**Kick-off: goods-to-person shelf-lifting robot**

Our customer runs its own warehouses and repairs its own machines. Pickers there lose most of their shift to walking. It wants low robots that drive under a storage shelf, lift it, carry it to a picker and put it back. We plan 400 a year, as a mid-priced product.

**Shelves.** They are 950 mm square on four corner legs, with 870 mm clear between the legs and the underside 300 mm above the floor. A full one weighs 600 kg. Its centre of mass is up to 1.2 m high and up to 150 mm off centre in any direction. Carried legs must clear the floor by 25 mm. The robot must turn on the spot beneath a standing shelf. A carried shelf must keep its heading while the robot turns a corner, and must be able to show the picker any face, with a quarter turn in 4 s. Lifting may take 5 s.

**Driving.** At least 1.8 m/s empty and 1.4 m/s loaded, with a stop within 2 m of detecting an obstacle. The floor is level, dry sealed concrete with friction of at least 0.5 and hollows up to 3 mm deep. Codes on the floor and under each shelf give position.

**Energy.** Four hours' work per charge. The docks have two sprung collectors, 64 mm apart and 151 mm above the floor, and supply 58.8 V at 30 A.

**Safety.** People enter the robot area only when it is stopped. We still need stop buttons, contact detection at both ends and a stop circuit to performance level d.

**Service.** Site technicians must change a drive wheel within an hour. A robot with a flat battery must roll away by hand. It should weigh no more than 180 kg, for the mezzanine hoists.

Processes and suppliers are open.

## Design

**What the shelf dictates**

The legs leave 870 mm of width, and their inner corners stand 435 × √2 = 615 mm from the centre. I make the body a drum of 475 mm radius, cut flat to 760 mm. Over the switch edges it sweeps 479 mm, so the legs pass at 136 mm when it spins.

The underside at 300 mm is the hard limit. My stack is 30 mm of floor gap, a 25 mm base, 160 mm for the lift, a 15 mm deck, a 30 mm slewing ring, a 10 mm plate and a 5 mm pad: 275 mm. A 60 mm stroke takes the pad to 335 mm.

The load cases are 600 kg centred, the same load 150 mm off (5,886 N × 0.15 m = 883 N m), and a stop with that load 1.2 m up.

**Keeping all wheels on the floor**

Two driven wheels on the middle axis let the robot spin on the spot. Steered wheels would add two drives for nothing the brief asks. Four casters carry the rest.

On a rigid chassis, a drive wheel carrying 1,280 N on a tyre of about 2.5 kN/mm sinks only 0.5 mm, so it hangs free in a 3 mm hollow. Springing each drive wheel to 1,280 N fails too: 2,560 N lifts an empty robot of about 1,500 N off its casters.

So each drive wheel shares a rocker with a rear caster, hinged 190 mm behind the axle. The wheel's load then follows the payload. By estimate it keeps 1,070 N in a 4 mm hollow. A 310 N spring under each rocker's tail adds pressure when empty. Rubber pads end the 3° swing, with steel stops behind them.

**Traction and stopping**

Each wheel has a 750 W servo, a 10:1 planetary gearbox and a spring brake. The pair gives 2 × 22.7 N m / 0.078 m = 580 N. Moving 750 kg at 0.45 m/s² takes 338 N, and rolling drag at 2% another 147 N. At 244 rpm the 156.4 mm wheel runs at 2 m/s.

Loaded, I limit speed to 1.6 m/s. With 0.2 s of delay and 1 m/s² the stop takes 0.32 + 1.28 = 1.6 m. With the load far forward the drive wheels lose grip, and I estimate 1.8 m at friction 0.5.

**Lifting 600 kg in 160 mm of height**

Four screw jacks would fit, but their synchronising belt would have to pass the wheel motors, cameras and battery, and four screws would wear separately. One central column would block the axis that the cameras need. I choose two short scissors, left and right of the cameras, worked by one ball screw.

The 160 mm links rise from 25° to 53°. The hard point is the start: shelf and deck weigh about 6.3 kN, and 6.3 / tan 25.15° = 13.4 kN on the screw. A 400 W servo through 15:1 gives about 20 kN at the nut. The screw is rated 16.9 kN and its bearing 21.9 kN.

Every scissor pin is 16 mm, of 42CrMo4, in double shear. The centre pins bend most, as their outer links run 25.5 mm from the inner one. Even 13.4 kN on one pin gives 6,700 N × 25.5 mm = 171 N m, or about 430 MPa, against a yield of 750 MPa when quenched and tempered. A load 150 mm off lies outside the scissors at ±108 mm, so a welded torque tube makes both rise as one. An estimated 360 N m gives 23 MPa in its 56/48 mm ends. Four 25 mm posts, each with two bushes 60 mm apart, keep the deck level.

**Turning the shelf independently**

A shelf fixed to the robot would swing with it at every corner. A four-point slewing ring between deck and plate takes load and tilting moment in 30 mm of height and leaves a 246 mm bore for the shelf camera.

The shelf's inertia is 600 × (0.95² + 0.95²) / 12 + 600 × 0.15² = 104 kg m². A quarter turn in 4 s needs 41 N m, and in 3 s 72 N m. A 400 W servo through 20:1 and a 5:1 gear pair gives 114 N m; the rest covers ring friction. The plate carries no wires, so it turns endlessly without a slip ring.

**Base, covers and processes at 400 a year**

The base is 25 mm aluminium 6061, about 34 kg. Steel of equal stiffness would be 17 mm thick and 67 kg, and would take a robot of about 157 kg past the mass limit. Two steel bars stiffen its waist between the wheel motors.

At this volume I mill base, deck and blocks, turn hubs and pins, and cut and bend brackets. Scissor links, swing arms and caster beams are cut from S355 plate, and the links are then faced. Forks, pivot blocks and crossbar are C45. The shell is thermoformed ABS, which needs one cheap tool. Its flats have 1° of draft. Injection moulds are kept for small pieces: light lenses, bezels and stop-button wells. The polyurethane tyres are cast onto their hubs.

Motors, reducers, ball screw, rails, slewing ring, casters, battery, drives, cameras and safety parts are bought.

**Energy, wiring and the stop chain**

The battery is 50.4 V and 39 Ah, or 1,966 Wh. Over four hours that allows 490 W on average. Nickel-plated copper contacts at the rear meet the dock.

One camera reads the floor and one the shelf, both on the spin axis. Looms are tied to base and covers, each wired cover can be unplugged, and the deck's two motor leads and its sensor lead have loops for the 60 mm rise.

Stop buttons, switch edges and obstacle sensor feed a two-channel safety controller. It starts a braking ramp and cuts torque 2.2 s later; a switch edge cuts at once.

**Building it and changing a wheel**

Posts, hinge clevises and bars go on the base first, then rockers, casters and drive modules. The screw drive, cameras and scissors follow, then battery and electronics. The deck comes down with ring and turn drive fitted, and its guide sleeves are tightened only once they stand on their posts. Covers and top plate come last.

The shell's opening has a 365 mm radius and the plate's guard 360.2 mm, so the shell lifts off over the plate. For a wheel change the lift is raised, the robot switched off and the shell removed. A slotted aluminium block, stowed on the base behind the battery, is then slipped onto the right front post under its guide sleeve. Without this prop the deck could sink 60 mm onto the technician's hands; with it, 2 mm. One is enough: the deck's 0.4 kN, centred 0.27 m from that post, tilts it with about 110 N m, against 883 N m from a shelf. With its two leads unplugged, four M10 screws, a keeper and two pull dowels then free the whole drive module.

**Check against the brief**

- Shelf fit: met. Width is 765 mm over the screw heads, height 275 mm, and the legs pass at 136 mm.
- Shelf heading and choice of face: met, as the turntable turns endlessly.
- Leg clearance: 35 mm with a centred load. The loss with the load 150 mm off is to be tested.
- Payload 600 kg: screw, bearing and centre pins carry it when centred. How scissors and posts share the tilt at full offset and in a stop has to be worked out, then tested.
- Speed: met by calculation, 2 m/s empty and 1.6 m/s loaded.
- Stop within 2 m: 1.8 m estimated at worst; to be tested.
- Lift 5 s, quarter turn 4 s: about 3 s each by calculation; to be tested loaded.
- Hollows of 3 mm: to be tested, above all with the load off to one side.
- Four hours per charge: to be tested.
- Floor and shelf codes: a camera for each is fitted; reading on the move is to be tested.
- Dock: met in position and rating, with contacts 64 mm apart, 151 mm up and wired for 30 A. It backs on at 0.1 m/s.
- Contact detection: met for the robot itself, with a switch edge at each end. A carried shelf's corners reach past them and have none. That is open: the buyer must say whether they need it too, and edges for them would then have to be designed.
- Stop buttons: missed. Two are fitted, but under a carried shelf they lie about 100 and 180 mm in from its edge. That is too far under for an emergency: they must move to the front and rear panels, clear of sensor and dock, and be tested there. Wells that keep their heads behind the switch edges, room for these in front of the electronics, and more pins in the panels' plugs have to be worked out.
- Performance level d: the controller is rated for it; the whole chain is to be assessed.
- People only among stopped robots: missed until the gates can stop them.
- Wheel change within an hour: to be timed.
- Flat battery: 24 V into the service socket lets the release button free the wheel brakes; push force to be tested.
- Mass: specified at 157 kg, the sum of the pieces. That is under 180 kg; to be weighed.
- Cost: not costed.

These weak spots stay open until what is named in each is done:

- Loaded starts and corners are limited to 0.45 m/s². With the load more than about 170 mm behind centre, the front casters lift. On a 2.5° ramp that happens from about 120 mm, so ramps are excluded. A full shelf then leans about 4° and is close to toppling, so the load chart must hold the 150 mm limit. A chart cannot stop a badly filled shelf, so load cells must measure the offset at each lift, and the robot must set down any shelf past 150 mm; where they fit has to be worked out.
- A front caster on a high spot may see 375 kg for a moment in an emergency stop, against 300 kg rolling and 600 kg static. As that is over the rolling rating, the maker must approve it or a stronger caster must be fitted.
- The switch edges give only 4 mm and cushion nothing above 0.1 m/s. They are a last resort. The gates of the robot area must therefore stop every robot before they open, and free it only by a reset from outside. That takes a safety-rated radio link and an input for it, which the safety controllers still lack; the link, its place and its wiring have to be worked out.
- If the lift drives onto its lower stop, the screw's bearing cap may see 32 kN. Half of that, 16 kN, on a lever of about 12 mm bends the 22 × 6 mm of S235 beside its bore at some 1,450 MPa, against a yield of 235 MPa. A stronger cap or a lower force at the stop must be found, then pull-tested.

Still missing from the model that follows:

- Load cells, gate stop, moved stop buttons and a remedy for the bearing cap: no release without them.

design.py (build123d, millimetres) builds the pieces and their assembly, and ends with product, the parts list, where each made piece names the folder of its shop programs. Its other words: bodies: what moves as one, the first standing still; joins: how the copies of a body hold; joints: a tree, each at 0 in the pose drawn; stops: copies that meet at the end of a range; loops: pins that close a linkage; couples: gears, screws, belts and cables; rolls: how it runs on the floor; springs: their two ends; order: each copy with the way it comes from, and how far; show: about six seconds of the product at work; along: threaded on before the wire is fixed; carries: the load of its use; yearly: how many are made in a year; spec: the ratings, loads, sizes and flows of such a product; drives: what moves each axis; tools: tool points with their payload; harnesses: wires and cables with their ends, holds and runs, cut to length. Part 1 of 4:

FILE: design.py
"""Shelf-lifting warehouse robot: two driven wheels, a scissor lift and a turntable under a formed shell. The front looks toward -y."""
import functools
import math

from build123d import *


def sin(degrees):
    return math.sin(math.radians(degrees))


def cos(degrees):
    return math.cos(math.radians(degrees))


def tan(degrees):
    return math.tan(math.radians(degrees))


def around(radius, bearing):
    """A point in plan; the bearing runs from the front toward +x."""
    return radius * sin(bearing), -radius * cos(bearing)


def bolt_circle(d, count, start=0):
    return [(d / 2 * cos(start + 360 * k / count), d / 2 * sin(start + 360 * k / count)) for k in range(count)]


def corners(x, y, centre=(0, 0)):
    return [(centre[0] + i * x, centre[1] + j * y) for j in SIDES for i in SIDES]


SIDES = (-1, 1)
UP, DOWN, LEFT, RIGHT, FRONT, REAR = (0, 0, 1), (0, 0, -1), (-1, 0, 0), (1, 0, 0), (0, -1, 0), (0, 1, 0)
CLEAR = {3: 3.4, 4: 4.5, 5: 5.5, 6: 6.6, 8: 9, 10: 11}  # clearance holes
SINK = 2.24  # ISO 10642 head, in diameters
PLAY = 0.04  # comes off pins, spigots and posts
LEAD_IN, EDGE_BREAK, CORNER_BREAK = 0.5, 0.4, 1  # two chamfers, and the radius of an upright corner that a hand meets
DOWEL_D, DOWEL_L = 6, 20  # m6 in seats reamed H7: 0.012 tight at most

# Body and covers
BODY_R, HALF_WIDTH, HEIGHT = 475, 380, 275
BASE_Z, BASE_T = 55, 25  # the base's top face
SEAM_Z, SEAM, SKIRT_Y, SKIRT_R, GAP = 179, 1.5, 228, 20, 0.5  # the seam takes up the scatter of two heat-formed covers
WALL, DRAFT, CREASE_R = 3, 1, 11
KNEE_Z, KNEE_R, KNEE_ANGLE, CROWN_R = 178, 68, 52, 158  # the shoulder's two arcs
KNEE = (BODY_R - KNEE_R, KNEE_Z)
CROWN = (KNEE[0] - (CROWN_R - KNEE_R) * cos(KNEE_ANGLE), KNEE[1] - (CROWN_R - KNEE_R) * sin(KNEE_ANGLE))
OPENING_R = 365
PANEL_R, PANEL_X, PANEL_CORNER, PANEL_TOP = 474, 378, 8, SEAM_Z - SEAM
PANEL_IN = PANEL_R - WALL
PANEL_SCREW_BEARING, PANEL_SCREW_Z, SHELL_SCREW_Y = 17.2, 67, 145
LUG, LUG_R, LUG_X, LUG_HOLE = (30, 12, 20), 464.75, 370.6, 9.5
COVER_HOLE = 7  # a cover floats 1 mm each way under its flanged M5 screws
LIGHT_BEARING, LIGHT_TOP, LIGHT_FOOT, LIGHT_Z = 34.3, 96, 83, 160  # half lengths of the trapezoid
INLAY_FLANGE, INLAY_TOP, LIGHT_BOARD_R, LIGHT_BOARD_Z, LIGHT_BOSS = 2, PANEL_TOP + GAP, 453, 168, 72
LIGHT_BOARD, BOARD_T = (160, 20), 1.6
WINDOW_X, WINDOW_Z, RECESS_Y, RECESS_Z, RECESS_SIZE, BEZEL_T = 66, 125, -458, 151, (126, 47), 2.8
MOULD_FILLET, MOULD_ROUND, ROOT_FILLET = 1.5, 4, 0.7  # of bezels and wells: inside a corner, outside it, and at the foot of a boss or rim
SENSOR_BODY, SENSOR_SCREWS = (80, 34), [(-47, -14), (47, 14)]
CONTACT, CONTACT_X = (40, 34, 6), 32  # the dock's sprung collectors press on them with 15 N each
SERVICE_BEARING, SERVICE_ZS = -43, (82, 110, 138)  # service socket, brake release and key switch stand clear of the dock
BUTTON_TILT, BUTTON_HOLE, STOP_BEARINGS, START_BEARING = 25, 16.2, (25.6, 135), 38
WELL_D, WELL_DEPTH, WELL_FLANGE = 46, 15, 7.5  # the stop button's head stands 5 proud, and latches in 4
NOTCH_W, NOTCH_OVER = 1.7, 17.9  # IEC 60947-5-1 notch of a 16 mm panel hole
BUMPER_BEARING, BUMPER_IN, BUMPER_OUT, BUMPER_Z = 51, 469, 479, 35
COVER_BLOCK = (20, 20, 24)
SKID, SKID_Y, SKID_HOLES, SKID_TAP = (36, 20, 6), -450, [(-10, 0), (10, 0)], 14
EYE_BOLTS = [(s * x, y) for x, y in ((240, -385), (100, 420)) for s in SIDES]  # M10 threads for slinging the robot with its covers off
PANEL_FIXINGS = corners(PANEL_X - WALL - COVER_BLOCK[0] / 2, 252)

# Top plate
PLATE_R, PLATE_T, PAD_T, PAD_R, PAD_IN, PAD_HOLE = 358.5, 10, 5, 338, 115, 20
PLATE_Z = HEIGHT - PAD_T - PLATE_T
GUARD_R, GUARD_T, GUARD_H, GUARD_SCREWS, RIM_TAP = PLATE_R + 0.2, 1.5, 63, 12, 13
EYE_D, PANE_D, PANE_T, PANE_SEAT = 130, 150, 3, 4
PANE_ROOM = PANE_D + 0.6

# Drive wheels and casters
WHEEL_D, WHEEL_W, RIM_D, WHEEL_GAP = 156.4, 38, 142, 14
RIM_GROOVE_D, RIM_GROOVE_W, RIM_LAND, RIM_KEYS, RIM_KEY_D, RIM_KEY_DEPTH = 138, 4, 5, 12, 8, 2.5  # the tyre fills grooves and blind holes
AXLE_Z, FLANGE_X = WHEEL_D / 2, 312
FLANGE_D, FLANGE_T, SPIGOT_D, FLANGE_HOLES = 128, 13, 96, bolt_circle(114.5, 4)
HUB_FACE, HUB_WEB, HUB_BORE, HUB_ROOM, HUB_HOLES = 34, 12, 62, 128, bolt_circle(80, 6)
DRIVE_PLATE_T, DRIVE_PLATE_END, UPRIGHT_T, UPRIGHT_YS, UPRIGHT_ZS = 12, 156, 20, (80, 218), (64, 136)
KEEPER, KEEPER_AT, KEEPER_PITCH, DOWEL_SEAT, DOWEL_VENT = (66, 62, 3), (118, 22), (22, 20), 8.5, 3  # behind and above the axle
UPRIGHT_SCREWS, UPRIGHT_DOWELS = corners(*KEEPER_PITCH, KEEPER_AT), corners(KEEPER_PITCH[0], 0, KEEPER_AT)[:2]
CASTER_X, CASTER_Y, CASTER_H, CASTER_D, TRAIL, CASTER_ROOM = 118, 375, 88, 65, 24, 132
REAR_CASTER_X, REAR_CASTER_Y = 195, 341
CASTER_SPOTS = [(s * x, y) for x, y in ((CASTER_X, -CASTER_Y), (REAR_CASTER_X, REAR_CASTER_Y)) for s in SIDES]
CASTER_PLATE, CASTER_T, CASTER_HOLES = 80, 5, corners(32, 32)
HOUSING_T, HOUSING_IN, HOUSING_OUT, HOUSING_HOLES = 6, 67, 103, corners(95, 25)

# Rockers: on each side a drive wheel and a rear caster share a rocker of their own, and the base stands on the two hinges and the front
# casters. With 600 kg, 1.2 m high, each drive wheel carries 1280 N, and 1070 N in a hollow of 4 mm; one front caster on a high spot takes
# 250 kg at most, and 375 kg for the moment of an emergency stop. Taken as rigid, on a level floor, all six wheels stay down with the load's
# centre 170 off in any direction while the robot starts or corners at 0.45 m/s2; past that the base settles on the rockers' stops
HINGE_Y, HINGE_Z, HINGE_D, HINGE_BUSH, SWING = 190, 92, 20, 23, 3
BUSH_L, BUSH_FLANGE, BUSH_FLANGE_T, SIDE_PLAY = 20, 30, 1.5, 0.4
CROSS_D, CROSS_L, CROSS_PROUD, CROSS_HOLE = 36, 136, 2, 36.2  # a tube on the hinge's axis carries the torque from the upright to the arm
HINGE_X = FLANGE_X + CROSS_PROUD - CROSS_L / 2
ARM_T, ARM_EYE, ARM_NOSE, ARM_TAIL = 20, 28, 82, 105
TOE_TIP, TOE_L, TOE_SWING = 100, 12, SWING + 0.5  # the arm's toe lands flat on the base, as the hard stop behind the front pad
BEAM_T, BEAM_SLOT, BEAM_EAR = 12, 21.2, 22  # the slot takes the thickest plate that is rolled as 20
CLEVIS_W, CLEVIS_L, CLEVIS_H, CLEVIS_FLOOR, CLEVIS_CHEEK, CLEVIS_TAP = 180, 40, 56, 6, 80, 21
CLEVIS_HOLES = corners(CLEVIS_CHEEK, 11)
CLEVIS_SLOT = CROSS_L + 2 * BUSH_FLANGE_T + SIDE_PLAY  # the tube is turned to length, so no rolled thickness lies in this stack
STOP_PADS, STOP_PAD_H = corners(REAR_CASTER_X, 70, (0, HINGE_Y)), 10
RIB_X, RIB_Y, RIB_T, RIB_L, RIB_SCREWS, RIB_PITCH = 65, -12, 25, 324, 8, 42  # two bars stiffen the base's waist between the wheel motors
RIB_HOLES = [(0, RIB_PITCH * (k - (RIB_SCREWS - 1) / 2)) for k in range(RIB_SCREWS)]
SPRING_WIRE, SPRING_D, SPRING_FITTED, SPRING_FREE, SPRING_COILS = 4, 36, 40, 56, 4  # 310 N under each rocker's tail press its drive wheel down
SPRING_X, SPRING_Y, SPRING_Z = 150, 258, CASTER_H - SPRING_FITTED
SPRINGS = [(s * SPRING_X, SPRING_Y) for s in SIDES]
GUIDE_D, GUIDE_HOLE, GUIDE_PILOT, GUIDE_STOP = 16, 20, 26, 6
GUIDE_L = SPRING_FITTED + BEAM_T + GUIDE_STOP

# Lift
STROKE, LINK_L, LINK_T, LINK_END, LINK_WAIST = 60, 160, 12, 16, 22
PIN_D, PIN_BUSH, PIN_HEAD_T, PIN_TAIL, END_PLAY = 16, 18, 3, 3, 0.3
CIRCLIP = {16: (15.2, 1, 3.7, 2.2, 1.7, 3.4, 3.3), 20: (19, 1.2, 4, 2.6, 2, 4, 3.6)}  # DIN 471: groove, thickness, lug, back, hole, lug width, gap
DECK_Z, DECK_T, SEAT, PIVOT_H = 215, 15, 2, 48
LOW_Z, HIGH_Z = BASE_Z - SEAT + PIVOT_H, DECK_Z + SEAT - PIVOT_H
LINK_ANGLE = math.degrees(math.asin((HIGH_Z - LOW_Z) / LINK_L))
SCISSOR_X, OUTER_OFF, PIVOT_Y = 108, 25.5, 59  # an inner link runs between two outer ones, so every pin is in double shear
SLIDER_Y = PIVOT_Y - LINK_L * cos(LINK_ANGLE)
LINK_SWING = math.degrees(math.asin((HIGH_Z - LOW_Z + STROKE) / LINK_L)) - LINK_ANGLE
TRAVEL = LINK_L * (cos(LINK_ANGLE) - cos(LINK_ANGLE + LINK_SWING))
MID_Y, MID_Z = (PIVOT_Y + SLIDER_Y) / 2, (LOW_Z + HIGH_Z) / 2
CENTRE_GRIP = 2 * OUTER_OFF + LINK_T
TORQUE_D, TORQUE_BORE, TORQUE_SPIGOT, TORQUE_PROUD = 60, 48, 56, 6  # a tube welded into the two inboard links makes both scissors rise as one
TORQUE_WAIST, TORQUE_BOSS, TORQUE_BLEND = 35, 35, 50  # radii of those links
TORQUE_AT = (115, 78)  # from the link's middle eye: the tube swings between the camera mast and the battery
TORQUE_HOLE, TWIN_OFF = TORQUE_SPIGOT + 0.2, OUTER_OFF + 0.1  # the welded pair has more side play than a lone link
TORQUE_L = 2 * (SCISSOR_X - TWIN_OFF) - LINK_T  # between the shoulders
SPACER_BORE, SPACER_D, SPACER_L, THRUST_WASHER_T = 16.5, 28, OUTER_OFF - LINK_T - 0.1, 1.4
BLOCK_W, BLOCK_L, BLOCK_FOOT, BLOCK_HOLE, SLOT_W, SLOT_UNDER = 36, 96, 14, 38, 14, 18
SLOT_LEAD, FORK_LEAD = 2, 1.5  # chamfers that lead the links in as the deck comes down
RAIL_W, RAIL_L, RAIL_Y, RAIL_SINK, RAIL_HOLES = 15, 140, -71, 5.3, (-60, 0, 60)
CARRIAGE_H, CARRIAGE_HOLES = 28, corners(13, 13)  # size 15 profile rail
FORK_H, FORK_NOSE, FORK_BACK, FORK_TAP = 35, 20, 36, 11
BAR_T, BAR_H, BAR_END, BAR_X, BAR_BOSS = 40, 70, 30, 138, 30
BAR_Y = SLIDER_Y - FORK_BACK - BAR_T
SCREW_D, SCREW_LEAD, SCREW_L, JOURNAL_D, DRIVE_END_D, KEY_Z = 25, 5, 122, 20, 14, -69
NUT_D, NUT_FLANGE, NUT_HOLES = 40, 10, [(25.5 * cos(a), 25.5 * sin(a)) for a in (0, 45, 135, 180, 225, 315)]  # DIN 69051 nut
THRUST_Y, THRUST_L, THRUST_W, THRUST_FOOT, THRUST_OVER, THRUST_BORE = -186, 55, 152, 18, 33, 40
THRUST_BOLTS, CAP_HOLES = corners(64, 15.5), corners(26, 22)
CAP_T, CAP_SCREW = 6, 6  # the cap takes the screw's pull at the lower stop; its screws are sunk to clear those of the nut
BEARING_D, BEARING_W = 47, 15
POSTS, POST_D, POST_FOOT_D, POST_SPIGOT, POST_SUNK, OVERRUN = corners(235, 135), 25, 40, 20, 12, 1
SLEEVE_L, SLEEVE_D, SLEEVE_FLANGE, SLEEVE_FLANGE_T, SLEEVE_PILOT, SLEEVE_ROOM = 124, 42, 69, 10, 40, 36
SLEEVE_FLOAT = 0.6  # each sleeve stands on its post before its screws are drawn tight from above
SLEEVE_HOLES, POST_BUSH, POST_BUSH_L, BUSH_PITCH, WASHER_T = bolt_circle(56, 4, 45), 28, 25, 60, 4  # two bushes a post take the shelf's tilting moment
POST_FOOT = DECK_Z - SLEEVE_L - OVERRUN - BASE_Z
POST_L = POST_FOOT + BUSH_PITCH + POST_BUSH_L + STROKE + 2 * OVERRUN
PROP, PROP_WEB, PROP_AT = (POST_FOOT_D, STROKE - 1, 32), 7, (55, 405)  # stowed here; for a wheel change it stands on the right front post's foot, under the raised sleeve
LIMIT_X, LIMIT_YS, LIMIT_T = -BAR_X - 13, (-160, -75), 2  # the sensors see the crossbar's end at 1.5; the link pin passes them at 9
LIMIT_FEET = [(LIMIT_X - 17, y) for y in (-140, -95)]

# Turntable
MODULE, RING_TEETH, PINION_TEETH, BACKLASH, TOOTH_W = 2.5, 150, 30, 0.15, 22
RING_Z, RING_BORE, RACE_D, RING_STEP = DECK_Z + DECK_T, 246, 305, 4
RING_H = PLATE_Z - RING_Z
INNER_BOLTS, RING_DOWELS, OUTER_BOLTS = bolt_circle(270, 6), bolt_circle(270, 2, 90), bolt_circle(340, 8, 22.5)
DOWEL_SLOT_AT, DOWEL_HOLE_AT = RING_DOWELS  # in the deck: the hole beside the pinion sets the mesh, and the radial slot only clocks the ring, whatever the dowels' distance
DOWEL_IN_RING, DOWEL_SLIP, DOWEL_SLOT_L, DOWEL_POCKET = 12, DOWEL_D + PLAY, 14, 9
PINION_BEARING, PINION_Z = 22, RING_Z + 3
PINION_BORE, PINION_HUB_D, PINION_HUB_L = 20, 34, 12
KEY = {DRIVE_END_D: (5, 20, 3, 2.3), PINION_BORE: (6, 32, 3.5, 2.8)}  # DIN 6885: width, length, depth in the shaft, depth in the hub
PINION_AT = around(MODULE * (RING_TEETH + PINION_TEETH) / 2, PINION_BEARING)
HOME_AT, PROXIMITY_L = (258, -92), 45
HOME_HEAD, HOME_GAP = 6, 2  # the gap under the target's head leaves the plate room to bend under a lopsided shelf

# Servos: frame, length of stator, brake and encoder
WHEEL_SERVO, SMALL_SERVO = (80, 95, 35, 20), (60, 75, 32, 20)
WHEEL_RATIO, LIFT_RATIO, TURN_RATIO = 10, 15, 20
REDUCER_HOLES, REDUCER_FLANGE, REDUCER_L, ANGLE_DROP, ANGLE_NECK = corners(37, 22), 8, 72, 58, 48

# Electrics
CAMERA_OPENING, CAMERA_HOLE = 160, 26
HOOD_D, HOOD_BORE, HOOD_L = 100, 94, 57  # it holds the floor pane 1 under the lens, so the ring light's reflection falls outside the field
CAMERA_D, CAMERA_RIM, LENS_D, LENS_TOP = 44, 46, 18, 48
FILTER_T, FILTER_Z, FILTER_GRIP, FILTER_WALL = 1, 49, 6, 2
MAST_T, MAST_W, MAST_Y, MAST_Z = 5, 70, 85, 160
MAST_FEET = [(s * 22, MAST_Y + 23) for s in SIDES]
BATTERY, BATTERY_Y = (480, 165, 82), 282.5
BRIDGE_T, BRIDGE_Z, BRIDGE_IN, BRIDGE_OUT, BRIDGE_LEG, BRIDGE_W = 3, 119, 252, 280, 100, 139
BRIDGE_SET = (BRIDGE_LEG - BRIDGE_W) / 2  # the legs stand between the hinge clevises and the rear casters
BRIDGE_HOLES, BATTERY_HOLES, CLINCH_HOLE = corners(BRIDGE_OUT - 10, 35), corners(100, 93), 6.4
TRAY, TRAY_T, TRAY_Y, TRAY_HOLES = (170, 114), 4, -353, [(-48, -22), (48, -22)]
TRAY_Z = CASTER_H + HOUSING_T
CONTROL_BOARD, BOARD_HOLES, STANDOFF_H = (160, 100), [(x, y) for y in (-45, 45) for x in (-75, 0, 75)], 10
COMPUTER, COMPUTER_HOLES = (136, 96, 40), corners(75, 30)
DRIVE, DRIVE_X, DRIVE_Y, DRIVE_HOLES = (120, 110, 32), 197, -235, corners(66, 45)
CONVERTER, CONVERTER_AT, CONVERTER_HOLES = (52, 100, 28), (-322, -198), [(0, -56), (0, 56)]
FUSE_BOX, FUSE_BOX_AT, FUSE_BOX_HOLES = (56, 76, 32), (-320, 262), [(0, -44), (0, 44)]
SAFETY, SAFETY_BEARING, SAFETY_R, SAFETY_HOLES = (80, 44, 32), -41, 438, [(-46, 0), (46, 0)]
CONTACTOR_AT, CONTACTOR_HOLES, CONTACTOR_D, CONTACTOR_H, TERMINAL_X, TERMINAL_H = (-287, 338), [(-27, 0), (27, 0)], 42, 50, 11, 4
CONTACTOR_TURN = 40  # its foot lies along the rear panel
SPAN_X, SPAN_Z, SPAN_T, SPAN_W, SPAN_HOLE = 273, 176, 2, 30, 85  # they carry the looms; with the lift up, a drive module rises under them until its wheel clears the base
SPAN_FEET, EDGE_LEADS, LIGHT_SOCKET, CAMERA_LEAD = corners(SPAN_X, SPAN_HOLE), (36, 135), 52, (0, 24, 16)
MOUNT, MOUNT_H, SHROUD, STOP_L, BUTTON_L, SOCKET_L = 19, 5, 2, 28, 26, 16
PLUGS = {  # width, height and depth of the standard's socket, and its contacts along and across
    "SB50": (35.5, 16, 15, 2, 1), "XT30": (10.2, 5.2, 6, 2, 1), "MR60": (19, 8, 8, 3, 1), "USB-A": (12, 4.5, 12, 4, 1),
    **{f"Micro-Fit 2x{n}": (3 * n + 0.9, 6.9, 6, n, 2) for n in (2, 3, 5, 9)},
}
PORTS = {  # the bought units' sockets: plug, place on the case, way out
    "Battery": {"power": ("SB50", (-BATTERY[0] / 2, -20, 43), LEFT), "bms": ("Micro-Fit 2x3", (BATTERY[0] / 2, -30, 43), RIGHT), "charge": ("SB50", (0, BATTERY[1] / 2, 58), REAR)},
    "Fuse box": {name: (plug, (0, y, FUSE_BOX[2]), UP) for name, plug, y in (("out", "SB50", 24), ("in", "SB50", 0), ("aux", "XT30", -24))},
    "Converter": {"in": ("XT30", (0, 35, CONVERTER[2]), UP), "out": ("Micro-Fit 2x2", (0, -35, CONVERTER[2]), UP)},
    "Safety controller": {"signals": ("Micro-Fit 2x9", (0, 8, SAFETY[2]), UP)},
    "Computer": {name: (plug, (x, 38, COMPUTER[2]), UP) for name, plug, x in (("supply", "Micro-Fit 2x2", -52), ("usb 1", "USB-A", 52), ("usb 2", "USB-A", 28))},
    "Servo drive": {
        **{name: (plug, (x, -42, DRIVE[2]), UP) for name, plug, x in (("in", "SB50", -38), ("control", "Micro-Fit 2x5", 8), ("out", "SB50", 38))},
        "power A": ("MR60", (-16, DRIVE[1] / 2, 16), REAR), "feedback A": ("Micro-Fit 2x3", (3, DRIVE[1] / 2, 16), REAR),
        "power B": ("MR60", (DRIVE[0] / 2, 12, 16), RIGHT), "feedback B": ("Micro-Fit 2x3", (DRIVE[0] / 2, 38, 16), RIGHT),
    },
}
CAN = ["GND", "CAN_H", "CAN_L"]
DRIVE_PINS = [*CAN, "STO_A", "STO_B", "RUN", "RELEASE", "GND"]  # after the supply; the last two are the release inputs of channel A (a wheel) and of channel B, which is tied low
FIELD_PINS = ["FIELD_1", "FIELD_2", "FIELD_4"]
PINS = {  # the control board's sockets
    "J1": ["24V_IN", "24V_IN", "GND", "GND", "24V_LEFT", *DRIVE_PINS, "COIL", "GND", "24V_COMPUTER", *CAN, "+24V", "GND", "LIMIT_DOWN", "LIMIT_UP", None],
    "J2": ["24V_RIGHT", *DRIVE_PINS, None],
    "J3": ["24V_SERVICE", "GND", "+24V", "LIGHT", "RELEASE_ASK", *CAN, "EDGE_REAR", "EDGE_RETURN", "+24V", "GND", "HOME", "TEST_A"],
    "J4": ["+24V", "LIGHT", "+24V", "LIGHT", "+24V", "GND", "OBSTACLE", "WARNING", *FIELD_PINS, None],
    "J5": ["TEST_A", "STOP_A", "TEST_B", "STOP_B", "+24V", "START"],
    "J6": ["EDGE_FRONT", "EDGE_RETURN"],
    "J8": ["+24V", "GND", "COIL", "STO_A", "STO_B", "RUN", "EDGE_REAR", "EDGE_RETURN", "ALIVE", "OBSTACLE", "START", "STOP_A", "TEST_A", "STOP_B", "TEST_B", "EDGE_FRONT", "RELEASE_ASK", "RELEASE"],
}


# ---------------------------------------------------------------- features

def at(origin, axis=UP, across=None):
    return Plane(origin, x_dir=across or (REAR if abs(axis[0]) == 1 else RIGHT), z_dir=axis).location


def disc(d, z0, z1, points=((0, 0),), mode=Mode.ADD, plane=Plane.XY):
    with Locations(*[plane.location * Pos(x, y, (z0 + z1) / 2) for x, y in points]):
        Cylinder(d / 2, abs(z1 - z0), mode=mode)


def holes(d, z0, z1, points=((0, 0),), plane=Plane.XY):
    disc(d, z0, z1, points, Mode.SUBTRACT, plane)


def mouths(d, wide, z, way, points=((0, 0),), plane=Plane.XY):
    """90 degree countersinks or lead-ins, from holes of d to wide, in a face at z that looks along way (1 or -1)."""
    with Locations(*[plane.location * Pos(x, y, z - way * (wide - d) / 4) for x, y in points]):
        Cone(*(d / 2, wide / 2)[::way], (wide - d) / 2, mode=Mode.SUBTRACT)


def slab(xs, ys, zs, mode=Mode.ADD):
    with Locations((sum(xs) / 2, sum(ys) / 2, sum(zs) / 2)):
        Box(abs(xs[1] - xs[0]), abs(ys[1] - ys[0]), abs(zs[1] - zs[0]), mode=mode)


def both(half):
    return -half, half


def edges_on(piece, plane):
    return piece.edges().filter_by(lambda e: all(abs(plane.to_local_coords(e @ u).Z) < 0.001 for u in (0, 0.3, 0.7)))


def turned(profile):
    """A round piece from its half section of (diameter, z) corners."""
    with BuildPart() as piece:
        with BuildSketch(Plane.XZ):
            with BuildLine():
                Polyline([(d / 2, z) for d, z in profile], close=True)
            make_face()
        revolve(axis=Axis.Z)
    return piece.part


def folded(path, t, width):
    """A strip of sheet along a mid-line of (x, z) corners, with square bends of one thickness inside, width along y."""
    ways = [(Vector(b) - Vector(a)).normalized() for a, b in zip(path, path[1:])]
    normals = [Vector(-w.Y, w.X) for w in ways]
    shifts = [normals[0], *(a + b for a, b in zip(normals, normals[1:])), normals[-1]]
    with BuildPart() as strip:
        with BuildSketch(Plane.XZ) as section:
            with BuildLine():
                Polyline([Vector(p) + n * s * t / 2 for s in SIDES for p, n in list(zip(path, shifts))[::s]], close=True)
            make_face()
            for p, n, a, b in zip(path[1:], shifts[1:], ways, ways[1:]):
                for s in SIDES:
                    fillet(section.vertices().sort_by_distance(Vector(p) + n * s * t / 2)[0], t if s * a.cross(b).Z > 0 else 2 * t)
        extrude(amount=width / 2, both=True)
    return strip.part


def hat_path(inside, outside, height, t):
    leg = inside + t / 2
    return [(-outside, t / 2), (-leg, t / 2), (-leg, height + t / 2), (leg, height + t / 2), (leg, t / 2), (outside, t / 2)]


def gear_outline(teeth, start=0):
    """Involute teeth of 20 degrees, the first centred at the angle start."""
    pitch = MODULE * teeth / 2
    base, root, tip = pitch * cos(20), pitch - 1.25 * MODULE, pitch + MODULE
    involute = lambda r: math.tan(math.acos(min(base / r, 1))) - math.acos(min(base / r, 1))
    half = lambda r: math.degrees((math.pi * MODULE / 2 - BACKLASH) / (2 * pitch) + involute(pitch) - involute(r))
    point = lambda r, k, s: (r * cos(start + 360 * k / teeth + s * half(r)), r * sin(start + 360 * k / teeth + s * half(r)))
    edges = []
    for k in range(teeth):
        for s in SIDES:
            if base > root:
                edges.append(Edge.make_line(point(root, k, s), point(base, k, s)))
            edges.append(Edge.make_three_point_arc(*(point(r, k, s) for r in (max(base, root), pitch, tip))))
        edges += [Edge.make_line(point(tip, k, -1), point(tip, k, 1)), Edge.make_line(point(root, k, 1), point(root, k + 1, -1))]
    return Face(Wire(edges))


# ---------------------------------------------------------------- covers

def on_shoulder(bearing):
    """A place on the shell's shoulder, z pointing out of it."""
    r, z = CROWN[0] + CROWN_R * sin(BUTTON_TILT), CROWN[1] + CROWN_R * cos(BUTTON_TILT)
    return Rot(0, 0, bearing) * Pos(0, -r, z) * Rot(BUTTON_TILT, 0, 0)


@functools.cache
def shell_body(inset, foot):
    """The drum with its shoulder and two drafted flats, inset under the outer skin, down to the height foot."""
    knee = lambda a: (KNEE[0] + (KNEE_R - inset) * cos(a), KNEE[1] + (KNEE_R - inset) * sin(a))
    crown = lambda a: (CROWN[0] + (CROWN_R - inset) * cos(a), CROWN[1] + (CROWN_R - inset) * sin(a))
    flat = lambda z: HALF_WIDTH - inset - (z - BASE_Z) * tan(DRAFT)
    with BuildPart() as body:
        with BuildSketch(Plane.XZ):
            with BuildLine():
                r, z = knee(DRAFT)
                Polyline(crown(90), (0, crown(90)[1]), (0, foot), (r + (z - foot) * tan(DRAFT), foot), (r, z))
                ThreePointArc(knee(DRAFT), knee(KNEE_ANGLE / 2), knee(KNEE_ANGLE))
                ThreePointArc(crown(KNEE_ANGLE), crown(70), crown(90))
            make_face()
        revolve(axis=Axis.Z)
        with BuildSketch(Plane.XZ):
            Polygon((-flat(0), 0), (flat(0), 0), (flat(HEIGHT), HEIGHT), (-flat(HEIGHT), HEIGHT), align=None)
        extrude(amount=2 * BODY_R, both=True, mode=Mode.INTERSECT)
        flats = body.faces().filter_by(GeomType.PLANE).sort_by(Axis.X)
        fillet([e for f in (flats[0], flats[-1]) for e in f.edges() if e.center().Z > foot + 1], CREASE_R - inset)
    return body.part


def make_shell():
    with BuildPart() as shell:
        add(shell_body(0, BASE_Z + GAP))
        add(shell_body(WALL, BASE_Z - 10), mode=Mode.SUBTRACT)
        holes(2 * OPENING_R, SEAM_Z, HEIGHT)
        with BuildSketch(Plane.YZ):  # the ends are cut away for the panels
            with Locations(*[(s * (SKIRT_Y + BODY_R / 2), SEAM_Z / 2) for s in SIDES]):
                RectangleRounded(BODY_R, SEAM_Z, SKIRT_R)
        extrude(amount=BODY_R, both=True, mode=Mode.SUBTRACT)
        for bearing in STOP_BEARINGS:
            holes(WELL_D, -12, 5, plane=Plane(on_shoulder(bearing)))
        holes(BUTTON_HOLE, -12, 5, plane=Plane(on_shoulder(START_BEARING)))
        holes(COVER_HOLE, *both(BODY_R), [(s * SHELL_SCREW_Y, PANEL_SCREW_Z) for s in SIDES], Plane.YZ)
    return shell.part


def plan(radius, half_width, corner):
    with BuildSketch() as outline:
        Circle(radius)
        Rectangle(2 * half_width, 3 * radius, mode=Mode.INTERSECT)
        fillet(outline.vertices(), corner)
    return outline.sketch


def light_notch(top):
    """The light's trapezoid at the panel's inner face, its sides run on to the height top."""
    wide = LIGHT_FOOT + (LIGHT_TOP - LIGHT_FOOT) * (top - LIGHT_Z) / (PANEL_TOP - LIGHT_Z)
    return [(-LIGHT_FOOT, LIGHT_Z), (LIGHT_FOOT, LIGHT_Z), (wide, top), (-wide, top)]


def make_end_panel():
    with BuildPart() as panel:
        with BuildSketch(Plane.XY.offset(BASE_Z)):
            add(plan(PANEL_R, PANEL_X, PANEL_CORNER))
            add(plan(PANEL_IN, PANEL_X - WALL, PANEL_CORNER - WALL), mode=Mode.SUBTRACT)
        extrude(amount=SEAM_Z)
        with BuildSketch(Plane.YZ):
            with Locations((-SKIRT_Y - SEAM - BODY_R / 2, PANEL_TOP / 2)):
                RectangleRounded(BODY_R, PANEL_TOP, SKIRT_R - SEAM)
        extrude(amount=BODY_R, both=True, mode=Mode.INTERSECT)
        notches = [(s * LIGHT_BEARING, light_notch(SEAM_Z)) for s in SIDES]
        notches.append((0, [(-WINDOW_X, WINDOW_Z), (WINDOW_X, WINDOW_Z), (WINDOW_X, SEAM_Z), (-WINDOW_X, SEAM_Z)]))
        for bearing, notch in notches:  # cut in the flat, so their edges are radial
            for reach in (PANEL_IN - 25, PANEL_R + 5):
                with BuildSketch(Plane.XZ.rotated((0, 0, bearing)).offset(reach)):
                    Polygon([(reach * x / math.sqrt(PANEL_IN**2 - x**2), z) for x, z in notch], align=None)
            loft(ruled=True, mode=Mode.SUBTRACT)
        for s in SIDES:
            holes(CLEAR[5], PANEL_IN - 2, PANEL_R + 2, [(0, PANEL_SCREW_Z)], Plane.XZ.rotated((0, 0, s * PANEL_SCREW_BEARING)))
    return panel.part


def make_service_panel():  # the rear end panel
    with BuildPart() as panel:
        add(make_end_panel())
        holes(BUTTON_HOLE, PANEL_IN - 2, PANEL_R + 2, [(0, z) for z in SERVICE_ZS], Plane.XZ.rotated((0, 0, SERVICE_BEARING)))
    return panel.part


def curved_layer(outline, inner, outer):
    with BuildPart() as layer:
        with BuildSketch(Plane.XZ):
            Polygon(outline, align=None)
        extrude(amount=outer + 1)
        disc(2 * outer, 0, HEIGHT, mode=Mode.INTERSECT)
        holes(2 * inner, 0, HEIGHT)
    return layer.part


def inlay(face, top=INLAY_TOP):
    """A face that fills a notch of the end panel, on a flange that is glued behind it"""
    x, low = face[2][0] + 6, face[0][1] - 6
    add(curved_layer([(-x, low), (x, low), (x, top), (-x, top)], PANEL_IN - INLAY_FLANGE, PANEL_IN))
    add(curved_layer(face, PANEL_IN - INLAY_FLANGE / 2, PANEL_R - 0.2))


def tapers(d0, d1, z0, z1, points, plane, mode=Mode.ADD):
    with Locations(*[plane.location * Pos(x, y, (z0 + z1) / 2) for x, y in points]):
        Cone(d0 / 2, d1 / 2, z1 - z0, mode=mode)


def make_light_lens():
    bosses = [(s * LIGHT_BOSS, LIGHT_BOARD_Z) for s in SIDES]
    with BuildPart() as lens:
        tapers(6, 6.4, LIGHT_BOARD_R, LIGHT_BOARD_R + 16, bosses, Plane.XZ)  # bosses for the board
        disc(2 * PANEL_IN - INLAY_FLANGE, 0, HEIGHT, mode=Mode.INTERSECT)
        inlay([(x - math.copysign(0.5, x), max(z, LIGHT_Z + 0.3)) for x, z in light_notch(PANEL_TOP)])
        tapers(2.5, 2.3, LIGHT_BOARD_R, LIGHT_BOARD_R + 10, bosses, Plane.XZ, Mode.SUBTRACT)
    return lens.part


RECESS = Plane((0, RECESS_Y, RECESS_Z), x_dir=RIGHT, z_dir=FRONT)


def bezel():
    x, low = WINDOW_X - 0.3, WINDOW_Z + 0.3
    with BuildPart() as frame:
        with BuildSketch(RECESS.offset(-BEZEL_T)):
            RectangleRounded(RECESS_SIZE[0] + 5, RECESS_SIZE[1] + 5, 5.5)
        extrude(amount=25, taper=-DRAFT)
        fillet(edges_on(frame, RECESS.offset(-BEZEL_T)), MOULD_ROUND)
        disc(2 * PANEL_IN - INLAY_FLANGE, 0, HEIGHT, mode=Mode.INTERSECT)
        inlay([(-x, low), (x, low), (x, PANEL_TOP), (-x, PANEL_TOP)], INLAY_TOP + INLAY_FLANGE)
        flange_back = frame.faces().sort_by_distance((0, INLAY_FLANGE - PANEL_IN, low - WALL))[0]
        fillet(flange_back.inner_wires().edges(), INLAY_FLANGE / 2)
        split(bisect_by=Plane.XY.offset(INLAY_TOP), keep=Keep.BOTTOM)
        with BuildSketch(RECESS):
            RectangleRounded(*RECESS_SIZE, 3)
        extrude(amount=25, taper=-DRAFT, mode=Mode.SUBTRACT)
        fillet(edges_on(frame, RECESS), MOULD_FILLET)
    return frame.part


def make_sensor_bezel():
    with BuildPart() as piece:
        add(bezel())
        with BuildSketch(RECESS):
            Rectangle(SENSOR_BODY[0] + 0.6, SENSOR_BODY[1] + 0.6)
        extrude(amount=-BEZEL_T, mode=Mode.SUBTRACT)
        tapers(6.2, 6.4, -8, -BEZEL_T, SENSOR_SCREWS, RECESS)
        fillet([e for e in edges_on(piece, RECESS.offset(-BEZEL_T)) if e.is_closed], ROOT_FILLET)
        tapers(2.5, 2.3, -8, 0, SENSOR_SCREWS, RECESS, Mode.SUBTRACT)
    return piece.part


def make_charging_bezel():
    with BuildPart() as piece:
        add(bezel())
        with BuildSketch(RECESS):  # rims keep the contacts from turning
            with GridLocations(2 * CONTACT_X, 0, 2, 1):
                RectangleRounded(CONTACT[0] + 4.6, CONTACT[1] + 4.6, 5)
                RectangleRounded(CONTACT[0] + 0.6, CONTACT[1] + 0.6, 3, mode=Mode.SUBTRACT)
        extrude(amount=2)
        floor = piece.faces().sort_by_distance(RECESS.origin)[0]
        fillet(floor.inner_wires().edges(), ROOT_FILLET)
        holes(CLEAR[6], -BEZEL_T, 0, [(s * CONTACT_X, 0) for s in SIDES], RECESS)
    return piece.part


def make_charging_contact():
    with BuildPart() as contact:
        with BuildSketch():
            RectangleRounded(*CONTACT[:2], 3)
        extrude(amount=CONTACT[2])
        holes(CLEAR[6], 0, CONTACT[2])
        mouths(CLEAR[6], 6 * SINK, CONTACT[2], 1)
    return contact.part


def make_stop_well():
    floor = -WELL_DEPTH - WALL
    flange = [(WELL_D + 5, -WELL_FLANGE), (WELL_D + 14, -WELL_FLANGE), (WELL_D + 13.6, 0)]  # glued under the shell
    with BuildPart() as well:
        add(turned([(BUTTON_HOLE, floor), (WELL_D + 4.6, floor), *flange, (WELL_D, 0), (WELL_D - 0.6, -WELL_DEPTH), (BUTTON_HOLE, -WELL_DEPTH)]))
        rings = lambda z: edges_on(well, Plane.XY.offset(z)).filter_by(GeomType.CIRCLE).sort_by(SortBy.RADIUS)
        fillet(rings(-WELL_DEPTH)[-1], MOULD_FILLET)
        fillet(rings(floor)[-1], MOULD_ROUND)
        fillet(rings(-WELL_FLANGE)[0], ROOT_FILLET)
        with Locations(on_shoulder(0).inverse() * Pos(0, 0, CROWN[1])):
            Torus(CROWN[0], CROWN_R - WALL, mode=Mode.INTERSECT)
        slab(both(NOTCH_W / 2), (0, NOTCH_OVER - BUTTON_HOLE / 2), (floor, -WELL_DEPTH), Mode.SUBTRACT)
    return well.part


def make_cover_block():
    x, y, z = COVER_BLOCK
    with BuildPart() as block:
        slab(both(x / 2), both(y / 2), (0, z))
        holes(COVER_HOLE, 0, z)
    return block.part


def make_skid_pad():
    with BuildPart() as pad:
        with BuildSketch():
            RectangleRounded(*SKID[:2], 3)
        extrude(amount=SKID[2])
        holes(CLEAR[4], 0, SKID[2], SKID_HOLES)
        mouths(CLEAR[4], 4 * SINK, SKID[2], 1, SKID_HOLES)
    return pad.part


def make_panel_lug():
    with BuildPart() as lug:
        slab(both(LUG[0] / 2), both(LUG[1] / 2), (0, LUG[2]))
        holes(CLEAR[4], 0, LUG[2], [(s * LUG_HOLE, 0) for s in SIDES])
        holes(5, *both(LUG[1]), [(0, PANEL_SCREW_Z - BASE_Z)], Plane.XZ)
    return lug.part


def make_switch_edge():
    low, high = BUMPER_Z, BASE_Z - GAP
    with BuildPart() as edge:
        with BuildSketch(Plane.XZ.rotated((0, 0, -90 - BUMPER_BEARING))) as section:
            with Locations(((BUMPER_IN + BUMPER_OUT) / 2, (low + high) / 2)):
                Rectangle(BUMPER_OUT - BUMPER_IN, high - low)
            fillet(section.vertices().group_by(Axis.X)[-1], 7)
        revolve(axis=Axis.Z, revolution_arc=2 * BUMPER_BEARING)
        for s in SIDES:  # slanted end caps
            with BuildSketch(Plane.XZ.rotated((0, 0, s * BUMPER_BEARING)).offset(BUMPER_IN - 5)):
                Polygon([(-s * 14, low - 1), (s * 5, low - 1), (s * 5, high)][::s], align=None)
            extrude(amount=25, mode=Mode.SUBTRACT)
    return edge.part


def make_top_plate():
    with BuildPart() as plate:
        disc(2 * PLATE_R, 0, PLATE_T)
        holes(EYE_D, 0, PLATE_T)
        holes(PANE_ROOM, PLATE_T - PANE_SEAT, PLATE_T)
        chamfer(edges_on(plate, Plane.XY) + edges_on(plate, Plane.XY.offset(PLATE_T)), EDGE_BREAK)
        holes(CLEAR[8], 0, PLATE_T, OUTER_BOLTS)
        mouths(CLEAR[8], 8 * SINK, PLATE_T, 1, OUTER_BOLTS)
        holes(6, 0, PLATE_T, [HOME_AT])  # the home sensor's target
        for k in range(GUARD_SCREWS):
            holes(4, PLATE_R - RIM_TAP, PLATE_R + 1, [(0, PLATE_T / 2)], Plane.XZ.rotated((0, 0, 360 * k / GUARD_SCREWS)))
    return plate.part


def make_top_pad():
    with BuildPart() as pad:
        disc(2 * PAD_R, 0, PAD_T)
        holes(2 * PAD_IN, 0, PAD_T)
        holes(PAD_HOLE, 0, PAD_T, OUTER_BOLTS)
    return pad.part


def make_camera_pane():  # cast sheet, which leaves the ring light's polarisation as it is
    with BuildPart() as pane:
        disc(PANE_D, 0, PANE_T)
    return pane.part


def make_floor_pane():
    with BuildPart() as pane:
        disc(HOOD_D, 0, PANE_T)
    return pane.part


def make_camera_hood():
    return tube(HOOD_BORE, HOOD_D, HOOD_L)


def make_guard_ring():  # it leaves under 5 mm of gap round the raised plate
    with BuildPart() as ring:
        disc(2 * (GUARD_R + GUARD_T), -GUARD_H, 0)
        holes(2 * GUARD_R, -GUARD_H, 0)
        chamfer(ring.edges().filter_by(GeomType.CIRCLE), EDGE_BREAK)
        for k in range(GUARD_SCREWS):
            holes(CLEAR[4], PLATE_R - 1, PLATE_R + 3, [(0, -PLATE_T / 2)], Plane.XZ.rotated((0, 0, 360 * k / GUARD_SCREWS)))
    return ring.part


# ---------------------------------------------------------------- chassis

def seat(width, length):
    """A shallow seat that locates a block and takes its thrust, with relieved corners."""
    with BuildSketch() as outline:
        Rectangle(width + 0.1, length + 0.1)
        with GridLocations(width - 7, length - 7, 2, 2):
            Circle(6)
    return outline.sketch


def scissor_seats():
    with BuildSketch() as seats:
        with Locations(*[(s * SCISSOR_X, RAIL_Y) for s in SIDES]):
            SlotCenterToCenter(RAIL_L, RAIL_W + 0.1, rotation=90)
        with Locations(*[(s * SCISSOR_X, PIVOT_Y) for s in SIDES]):
            add(BLOCK_SEAT)
    return seats.sketch


def in_plan(places):
    return [(p.position.X, p.position.Y) for p in places]


BLOCK_SEAT, THRUST_SEAT = seat(BLOCK_W, BLOCK_L), seat(THRUST_W, THRUST_L)
ENDS = [Location(), Rot(0, 0, 180)]
LUGS = [end * Rot(0, 0, s * PANEL_SCREW_BEARING) * Pos(0, -LUG_R, BASE_Z) for end in ENDS for s in SIDES]
LUGS += [Rot(0, 0, 90 * s) * Pos(k * SHELL_SCREW_Y, -LUG_X, BASE_Z) for s in SIDES for k in SIDES]
LUG_TAPS = in_plan([lug * Pos(s * LUG_HOLE, 0) for lug in LUGS for s in SIDES])
RAIL_TAPS = [(s * SCISSOR_X, RAIL_Y + y) for s in SIDES for y in RAIL_HOLES]
BLOCK_TAPS = corners(SCISSOR_X, BLOCK_HOLE, (0, PIVOT_Y))
RIB_TAPS = [(s * RIB_X, RIB_Y + y) for s in SIDES for _, y in RIB_HOLES]
SKID_TAPS = [(x, SKID_Y + y) for x, y in SKID_HOLES]
CLEVIS_BOLTS = [(s * HINGE_X + x, HINGE_Y + y) for s in SIDES for x, y in CLEVIS_HOLES]
HOUSING_TAPS = [(s * CASTER_X + x, y - CASTER_Y) for s in SIDES for x, y in HOUSING_HOLES]
THRUST_TAPS = [(x, THRUST_Y - THRUST_L / 2 + y) for x, y in THRUST_BOLTS]
BRIDGE_TAPS = [(x, BATTERY_Y + BRIDGE_SET + y) for x, y in BRIDGE_HOLES]
UNITS = {  # what stands on the base: place, screw holes
    **{f"Servo drive-{n}": (Pos(s * DRIVE_X, DRIVE_Y), DRIVE_HOLES) for n, s in enumerate(SIDES, 1)},
    "Converter-1": (Pos(*CONVERTER_AT), CONVERTER_HOLES),
    "Fuse box-1": (Pos(*FUSE_BOX_AT), FUSE_BOX_HOLES),
    "Contactor-1": (Pos(*CONTACTOR_AT) * Rot(0, 0, CONTACTOR_TURN), CONTACTOR_HOLES),
    "Safety controller-1": (Rot(0, 0, SAFETY_BEARING) * Pos(0, -SAFETY_R), SAFETY_HOLES),
}
UNIT_TAPS = in_plan([place * Pos(*hole) for place, pattern in UNITS.values() for hole in pattern])
BASE_TAPS = [  # thread, depth, places
    (4, 17, RAIL_TAPS + LUG_TAPS + UNIT_TAPS),
    (5, 17, MAST_FEET + LIMIT_FEET + SPAN_FEET + PANEL_FIXINGS + [PROP_AT]),
    (6, BASE_T, HOUSING_TAPS + BRIDGE_TAPS),
    (8, BASE_T, RIB_TAPS + SPRINGS),
    (10, BASE_T, BLOCK_TAPS + THRUST_TAPS + EYE_BOLTS),
]
BASE_SINKS = [(8, CLEVIS_BOLTS), (10, POSTS)]  # countersunk screws from below
LEAD_GROOVE, REBATE_STARTS = BASE_Z - BUMPER_Z, (90 - BUMPER_BEARING, 270 - BUMPER_BEARING)

def base_pockets():
    """What is cut into the base from above: name, outline, depth."""
    with BuildSketch() as rebates:
        for start in REBATE_STARTS:
            SlotArc(CenterArc((0, 0), BUMPER_IN + 8, start, 2 * BUMPER_BEARING, mode=Mode.PRIVATE), 16)
    with BuildSketch() as grooves:
        with Locations(*[Rot(0, 0, bearing) * Pos(0, 20 - BUMPER_IN) for bearing in EDGE_LEADS]):
            SlotCenterToCenter(45, 14, rotation=90)
    with BuildSketch() as seats:
        add(scissor_seats())
        with Locations((0, THRUST_Y - THRUST_L / 2)):
            add(THRUST_SEAT)
    with BuildSketch() as hood:
        Circle(HOOD_D / 2 + 0.3)
    with BuildSketch() as springs:
        with Locations(*SPRINGS):
            Circle(SPRING_D / 2 + GAP)
    with BuildSketch() as openings:
        with GridLocations(2 * FLANGE_X + 35, 0, 2, 1):
            RectangleRounded(77, 166, 10)
        with GridLocations(450, 0, 2, 1):
            RectangleRounded(164, 92, 12)
        fillet(openings.vertices().group_by(lambda v: abs(v.X))[2], CORNER_BREAK)  # where a motor's opening meets its wheel's
        Circle(HOOD_BORE / 2)
        with Locations(*CASTER_SPOTS):
            Circle(CASTER_ROOM / 2)
    return [("seat", seats.sketch, SEAT), ("rebate for a switch edge", rebates.sketch, LEAD_GROOVE), ("groove for its lead", grooves.sketch, LEAD_GROOVE),
            ("seat of the camera hood", hood.sketch, PANE_SEAT), ("seat of a spring", springs.sketch, BASE_Z - SPRING_Z), ("opening", openings.sketch, BASE_T)]


def make_base():
    pockets = base_pockets()
    with BuildPart() as base:
        extrude(plan(BODY_R, HALF_WIDTH, 5), amount=-BASE_T)
        for _, outline, depth in pockets:
            extrude(outline, amount=depth, dir=DOWN, mode=Mode.SUBTRACT)
        rebate_ends = [e for e in base.edges().filter_by(Axis.Z) if e.length < BASE_T - 1 and e.center().length > BODY_R - 1]
        fillet(rebate_ends, CORNER_BREAK)
        top, openings = base.faces().sort_by(Axis.Z)[-1], pockets[-1][1]
        chamfer(top.outer_wire().edges() + [e for e in top.edges() if openings.distance_to(e @ 0.5) < 0.001], EDGE_BREAK)
        chamfer(edges_on(base, Plane.XY.offset(-BASE_T)), EDGE_BREAK)
        for start in REBATE_STARTS:  # the lips under the switch edges are broken too
            with BuildSketch(Plane.XZ.rotated((0, 0, start))):
                with Locations((BODY_R, -LEAD_GROOVE)):
                    RegularPolygon(EDGE_BREAK, 4)
            revolve(axis=Axis.Z, revolution_arc=2 * BUMPER_BEARING, mode=Mode.SUBTRACT)
        for d, depth, places in BASE_TAPS:
            holes(d, -depth, 0, places)
            if depth == BASE_T:
                mouths(d, d + 2 * EDGE_BREAK, -BASE_T, -1, places)
        holes(POST_SPIGOT, -POST_SUNK - 1, 0, POSTS)
        mouths(POST_SPIGOT, POST_SPIGOT + 2 * LEAD_IN, 0, 1, POSTS)
        for d, places in BASE_SINKS:
            holes(CLEAR[d], -BASE_T, 0, places)
            mouths(CLEAR[d], d * SINK, -BASE_T, -1, places)
        holes(4, -BASE_T, SKID_TAP - BASE_T, SKID_TAPS)
    return base.part


def make_base_rib():
    with BuildPart() as rib:
        slab(both(RIB_T / 2), both(RIB_L / 2), (0, RIB_T))
        holes(CLEAR[8], 0, RIB_T, RIB_HOLES)
        mouths(CLEAR[8], 8 * SINK, RIB_T, 1, RIB_HOLES)
    return rib.part


FROM_ABOVE = Plane((0, 0, 0), x_dir=RIGHT, z_dir=FRONT)  # for pieces drawn along an axle, y up: points are (x, z), depths are -y


UPRIGHT_LOW, UPRIGHT_HIGH = (z - AXLE_Z for z in UPRIGHT_ZS)
UPRIGHT_EYE = (HINGE_Y, HINGE_Z - AXLE_Z)


def make_drive_plate():
    with BuildPart() as plate:
        with BuildSketch() as outline:
            Polygon((0, UPRIGHT_LOW), (DRIVE_PLATE_END, UPRIGHT_LOW), (DRIVE_PLATE_END, UPRIGHT_HIGH), (FLANGE_D / 2, FLANGE_D / 2), (0, FLANGE_D / 2), align=None)
            Circle(FLANGE_D / 2)
            fillet([v for v in outline.vertices() if v.X > DRIVE_PLATE_END - 1 or (v.X > 1 and v.Y < 0)], 6)
        extrude(amount=DRIVE_PLATE_T)
        holes(SPIGOT_D, 0, DRIVE_PLATE_T)
        for z, way in ((0, -1), (DRIVE_PLATE_T, 1)):
            mouths(SPIGOT_D, SPIGOT_D + 2 * LEAD_IN, z, way)
        for d, pattern in ((6, FLANGE_HOLES), (CLEAR[10], UPRIGHT_SCREWS), (DOWEL_D, UPRIGHT_DOWELS)):
            holes(d, 0, DRIVE_PLATE_T, pattern)
    return plate.part


def make_drive_upright():
    dowel_seat = turned([(0, 0), (DOWEL_D, 0), (DOWEL_D, DOWEL_SEAT), (0, DOWEL_SEAT + 0.3 * DOWEL_D)])
    with BuildPart() as upright:
        slab(UPRIGHT_YS, (UPRIGHT_LOW, UPRIGHT_HIGH), (0, UPRIGHT_T))
        fillet(upright.edges().filter_by(Axis.Z), 6)
        holes(10, 0, UPRIGHT_T, UPRIGHT_SCREWS)
        with Locations(*[at((x, y, z), way) for x, y in UPRIGHT_DOWELS for z, way in ((0, UP), (UPRIGHT_T, DOWN))]):  # in both faces, so that it serves left and right
            add(dowel_seat, mode=Mode.SUBTRACT)
        holes(DOWEL_VENT, 0, UPRIGHT_T, UPRIGHT_DOWELS)
        holes(CROSS_HOLE, 0, UPRIGHT_T, [UPRIGHT_EYE])
    return upright.part


def make_dowel_keeper():  # it lies under the drive plate's four screws and keeps both dowels in
    with BuildPart() as keeper:
        with BuildSketch():
            RectangleRounded(*KEEPER[:2], SHEET_CORNER)
        extrude(amount=KEEPER[2])
        holes(CLEAR[10], 0, KEEPER[2], corners(*KEEPER_PITCH))
    return keeper.part


HUB_OUT, HUB_BACK = WHEEL_GAP + WHEEL_W, HUB_FACE + HUB_WEB
HUB_INSIDE = [(HUB_ROOM, WHEEL_GAP), (HUB_ROOM, HUB_FACE - 3), (HUB_ROOM - 6, HUB_FACE), (HUB_BORE + 2 * LEAD_IN, HUB_FACE), (HUB_BORE, HUB_FACE + LEAD_IN), (HUB_BORE, HUB_BACK)]
HUB_DISH = [(HUB_ROOM - 6, HUB_BACK), (HUB_ROOM, HUB_BACK + 3), (HUB_ROOM, HUB_OUT)]
HUB_MIDDLE, RIM_GROOVES = WHEEL_GAP + WHEEL_W / 2, (WHEEL_GAP + RIM_LAND, HUB_OUT - RIM_LAND - RIM_GROOVE_W)
RIM_KEY_PLACES = [Rot(0, 0, 360 * (k + 0.5) / RIM_KEYS) * at((RIM_D / 2, 0, HUB_MIDDLE), RIGHT) for k in range(RIM_KEYS)]


def rim():
    """The solid drum that the tyre is formed on: its grooves hold the tyre sideways, and its holes take the torque."""
    hole = turned([(0, 1), (RIM_KEY_D, 1), (RIM_KEY_D, -RIM_KEY_DEPTH), (0, -RIM_KEY_DEPTH - 0.3 * RIM_KEY_D)])
    with BuildPart() as drum:
        disc(RIM_D, WHEEL_GAP, HUB_OUT)
        with Locations(*[(0, 0, z) for z in RIM_GROOVES]):
            add(tube(RIM_GROOVE_D, WHEEL_D, RIM_GROOVE_W), mode=Mode.SUBTRACT)
        with Locations(*RIM_KEY_PLACES):
            add(hole, mode=Mode.SUBTRACT)
    return drum.part


def make_wheel_hub():
    with BuildPart() as hub:
        add(rim())
        add(turned(HUB_INSIDE + HUB_DISH + [(0, HUB_OUT), (0, WHEEL_GAP)]), mode=Mode.SUBTRACT)
        holes(CLEAR[5], HUB_FACE, HUB_BACK, HUB_HOLES)
    return hub.part


def make_tyre():
    with BuildPart() as tyre:
        disc(WHEEL_D, WHEEL_GAP, HUB_OUT)
        fillet(tyre.edges().filter_by(GeomType.CIRCLE), 4)
        add(rim(), mode=Mode.SUBTRACT)
    return tyre.part


HOUSING_PATH = hat_path(HOUSING_IN, HOUSING_OUT, CASTER_H - BASE_Z, HOUSING_T)
TRAY_TAPS = [(x, y + TRAY_Y + CASTER_Y) for x, y in TRAY_HOLES]
SHEET_CORNER = 8


def make_caster_housing():
    with BuildPart() as housing:
        add(folded(HOUSING_PATH, HOUSING_T, CASTER_PLATE))
        fillet([e for e in housing.edges().filter_by(Axis.Z) if abs(e.center().X) > HOUSING_OUT - 1], SHEET_CORNER)
        holes(CLEAR[6], 0, HOUSING_T, HOUSING_HOLES)
        holes(6, 0, CASTER_H, CASTER_HOLES)
        holes(4, 0, CASTER_H, TRAY_TAPS)
    return housing.part


def make_hinge_clevis():
    half = [(CLEVIS_W / 2, 0), (CLEVIS_W / 2, CLEVIS_H), (CLEVIS_SLOT / 2, CLEVIS_H), (CLEVIS_SLOT / 2, CLEVIS_FLOOR)]
    with BuildPart() as clevis:
        with BuildSketch(Plane.XZ):
            Polygon(half + [(-x, z) for x, z in half[::-1]], align=None)
        extrude(amount=CLEVIS_L / 2, both=True)
        holes(HINGE_D, *both(CLEVIS_W / 2), [(0, HINGE_Z - BASE_Z)], Plane.YZ)
        for x in (CLEVIS_W / 2, -CLEVIS_W / 2):
            mouths(HINGE_D, HINGE_D + 2 * LEAD_IN, x, SIDES[x > 0], [(0, HINGE_Z - BASE_Z)], Plane.YZ)
        holes(8, 0, CLEVIS_TAP, CLEVIS_HOLES)
        holes(5, HINGE_Z - BASE_Z, CLEVIS_H, [(CLEVIS_CHEEK, 0)])
    return clevis.part


def make_swing_arm():  # drawn from the hinge, x toward the rear
    pad, tail = (HINGE_Z - BASE_Z - STOP_PAD_H) / cos(SWING), CASTER_H + BEAM_T + 7 - HINGE_Z
    sole = lambda x: (x, abs(x) * tan(SWING) - pad)  # it comes down flat on a stop pad at each end of the swing
    toe = lambda x: (x, abs(x) * tan(TOE_SWING) - (HINGE_Z - BASE_Z) / cos(TOE_SWING))
    with BuildPart() as arm:
        with BuildSketch():
            Polygon(sole(-ARM_NOSE), sole(-50), (-25, -ARM_EYE), (25, -ARM_EYE), sole(50), sole(ARM_TAIL), (ARM_TAIL, tail),
                    (22, ARM_EYE - 7), (7, ARM_EYE), (-20, ARM_EYE), (-TOE_TIP, 0), toe(-TOE_TIP), toe(TOE_L - TOE_TIP), align=None)
            Circle(CROSS_HOLE / 2, mode=Mode.SUBTRACT)
        extrude(amount=ARM_T)
    return arm.part


def make_cross_member():
    with BuildPart() as member:
        add(tube(HINGE_BUSH, CROSS_D, CROSS_L))
        for z, way in ((0, -1), (CROSS_L, 1)):
            mouths(HINGE_BUSH, HINGE_BUSH + 2 * LEAD_IN, z, way)
    return member.part


BEAM_EYE = (REAR_CASTER_X - SPRING_X, SPRING_Y - REAR_CASTER_Y)


def make_caster_beam():  # drawn from the left caster's swivel; turned over, it serves on the right
    half, ear, front = CASTER_PLATE / 2, BEAM_EYE[0] + BEAM_EAR, BEAM_EYE[1] - BEAM_EAR
    with BuildPart() as beam:
        with BuildSketch() as outline:
            Polygon((-half, front), (ear, front), (ear, -half), (half, half), (-half, half), align=None)
            fillet(outline.vertices(), SHEET_CORNER)
        extrude(amount=BEAM_T)
        slab(both(BEAM_SLOT / 2), (front, HINGE_Y + ARM_TAIL - REAR_CASTER_Y), (0, BEAM_T), Mode.SUBTRACT)
        holes(GUIDE_HOLE, 0, BEAM_T, [BEAM_EYE])
        holes(6, 0, BEAM_T, CASTER_HOLES)
    return beam.part


GUIDE_STEP = SPRING_FITTED - GUIDE_STOP  # this shoulder is the hard stop behind the rear pad; the washer on the stem keeps the spring captive
GUIDE_PROFILE = [(GUIDE_D - 1, GUIDE_L), (GUIDE_D, GUIDE_L - 0.5), (GUIDE_D, GUIDE_STEP), (GUIDE_PILOT, GUIDE_STEP), (GUIDE_PILOT, 0)]


def make_spring_guide():
    return turned([(CLEAR[8], GUIDE_L)] + GUIDE_PROFILE + [(CLEAR[8], 0)])


def tube(inside, outside, length):
    return turned([(inside, 0), (outside, 0), (outside, length), (inside, length)])


def make_spring():
    return tube(SPRING_D - 2 * SPRING_WIRE, SPRING_D, SPRING_FITTED)


def pin_profile(d, grip, seat=None):
    """From the tip to the head, without the circlip's groove; z = 0 under the head."""
    tip = -grip - END_PLAY - CIRCLIP[d][1] - 0.1 - PIN_TAIL
    return [(d - PLAY - 1.6, tip), (d - PLAY, tip + 0.8), *(seat or [(d - PLAY, 0)]), (d + 5, 0), (d + 5, PIN_HEAD_T)]


def pin(d, grip, seat=None):
    groove, thick = CIRCLIP[d][:2]
    outline, near = pin_profile(d, grip, seat), -grip - END_PLAY
    notch = [(d - PLAY, near - thick - 0.1), (groove, near - thick - 0.1), (groove, near), (d - PLAY, near)]
    return turned([(0, outline[0][1])] + outline[:2] + notch + outline[2:] + [(0, PIN_HEAD_T)])


HINGE_GROOVE, HINGE_GROOVE_W = CLEVIS_W / 2 + END_PLAY, CIRCLIP[HINGE_D][1] + 0.1
HINGE_TIP = HINGE_GROOVE + HINGE_GROOVE_W + PIN_TAIL
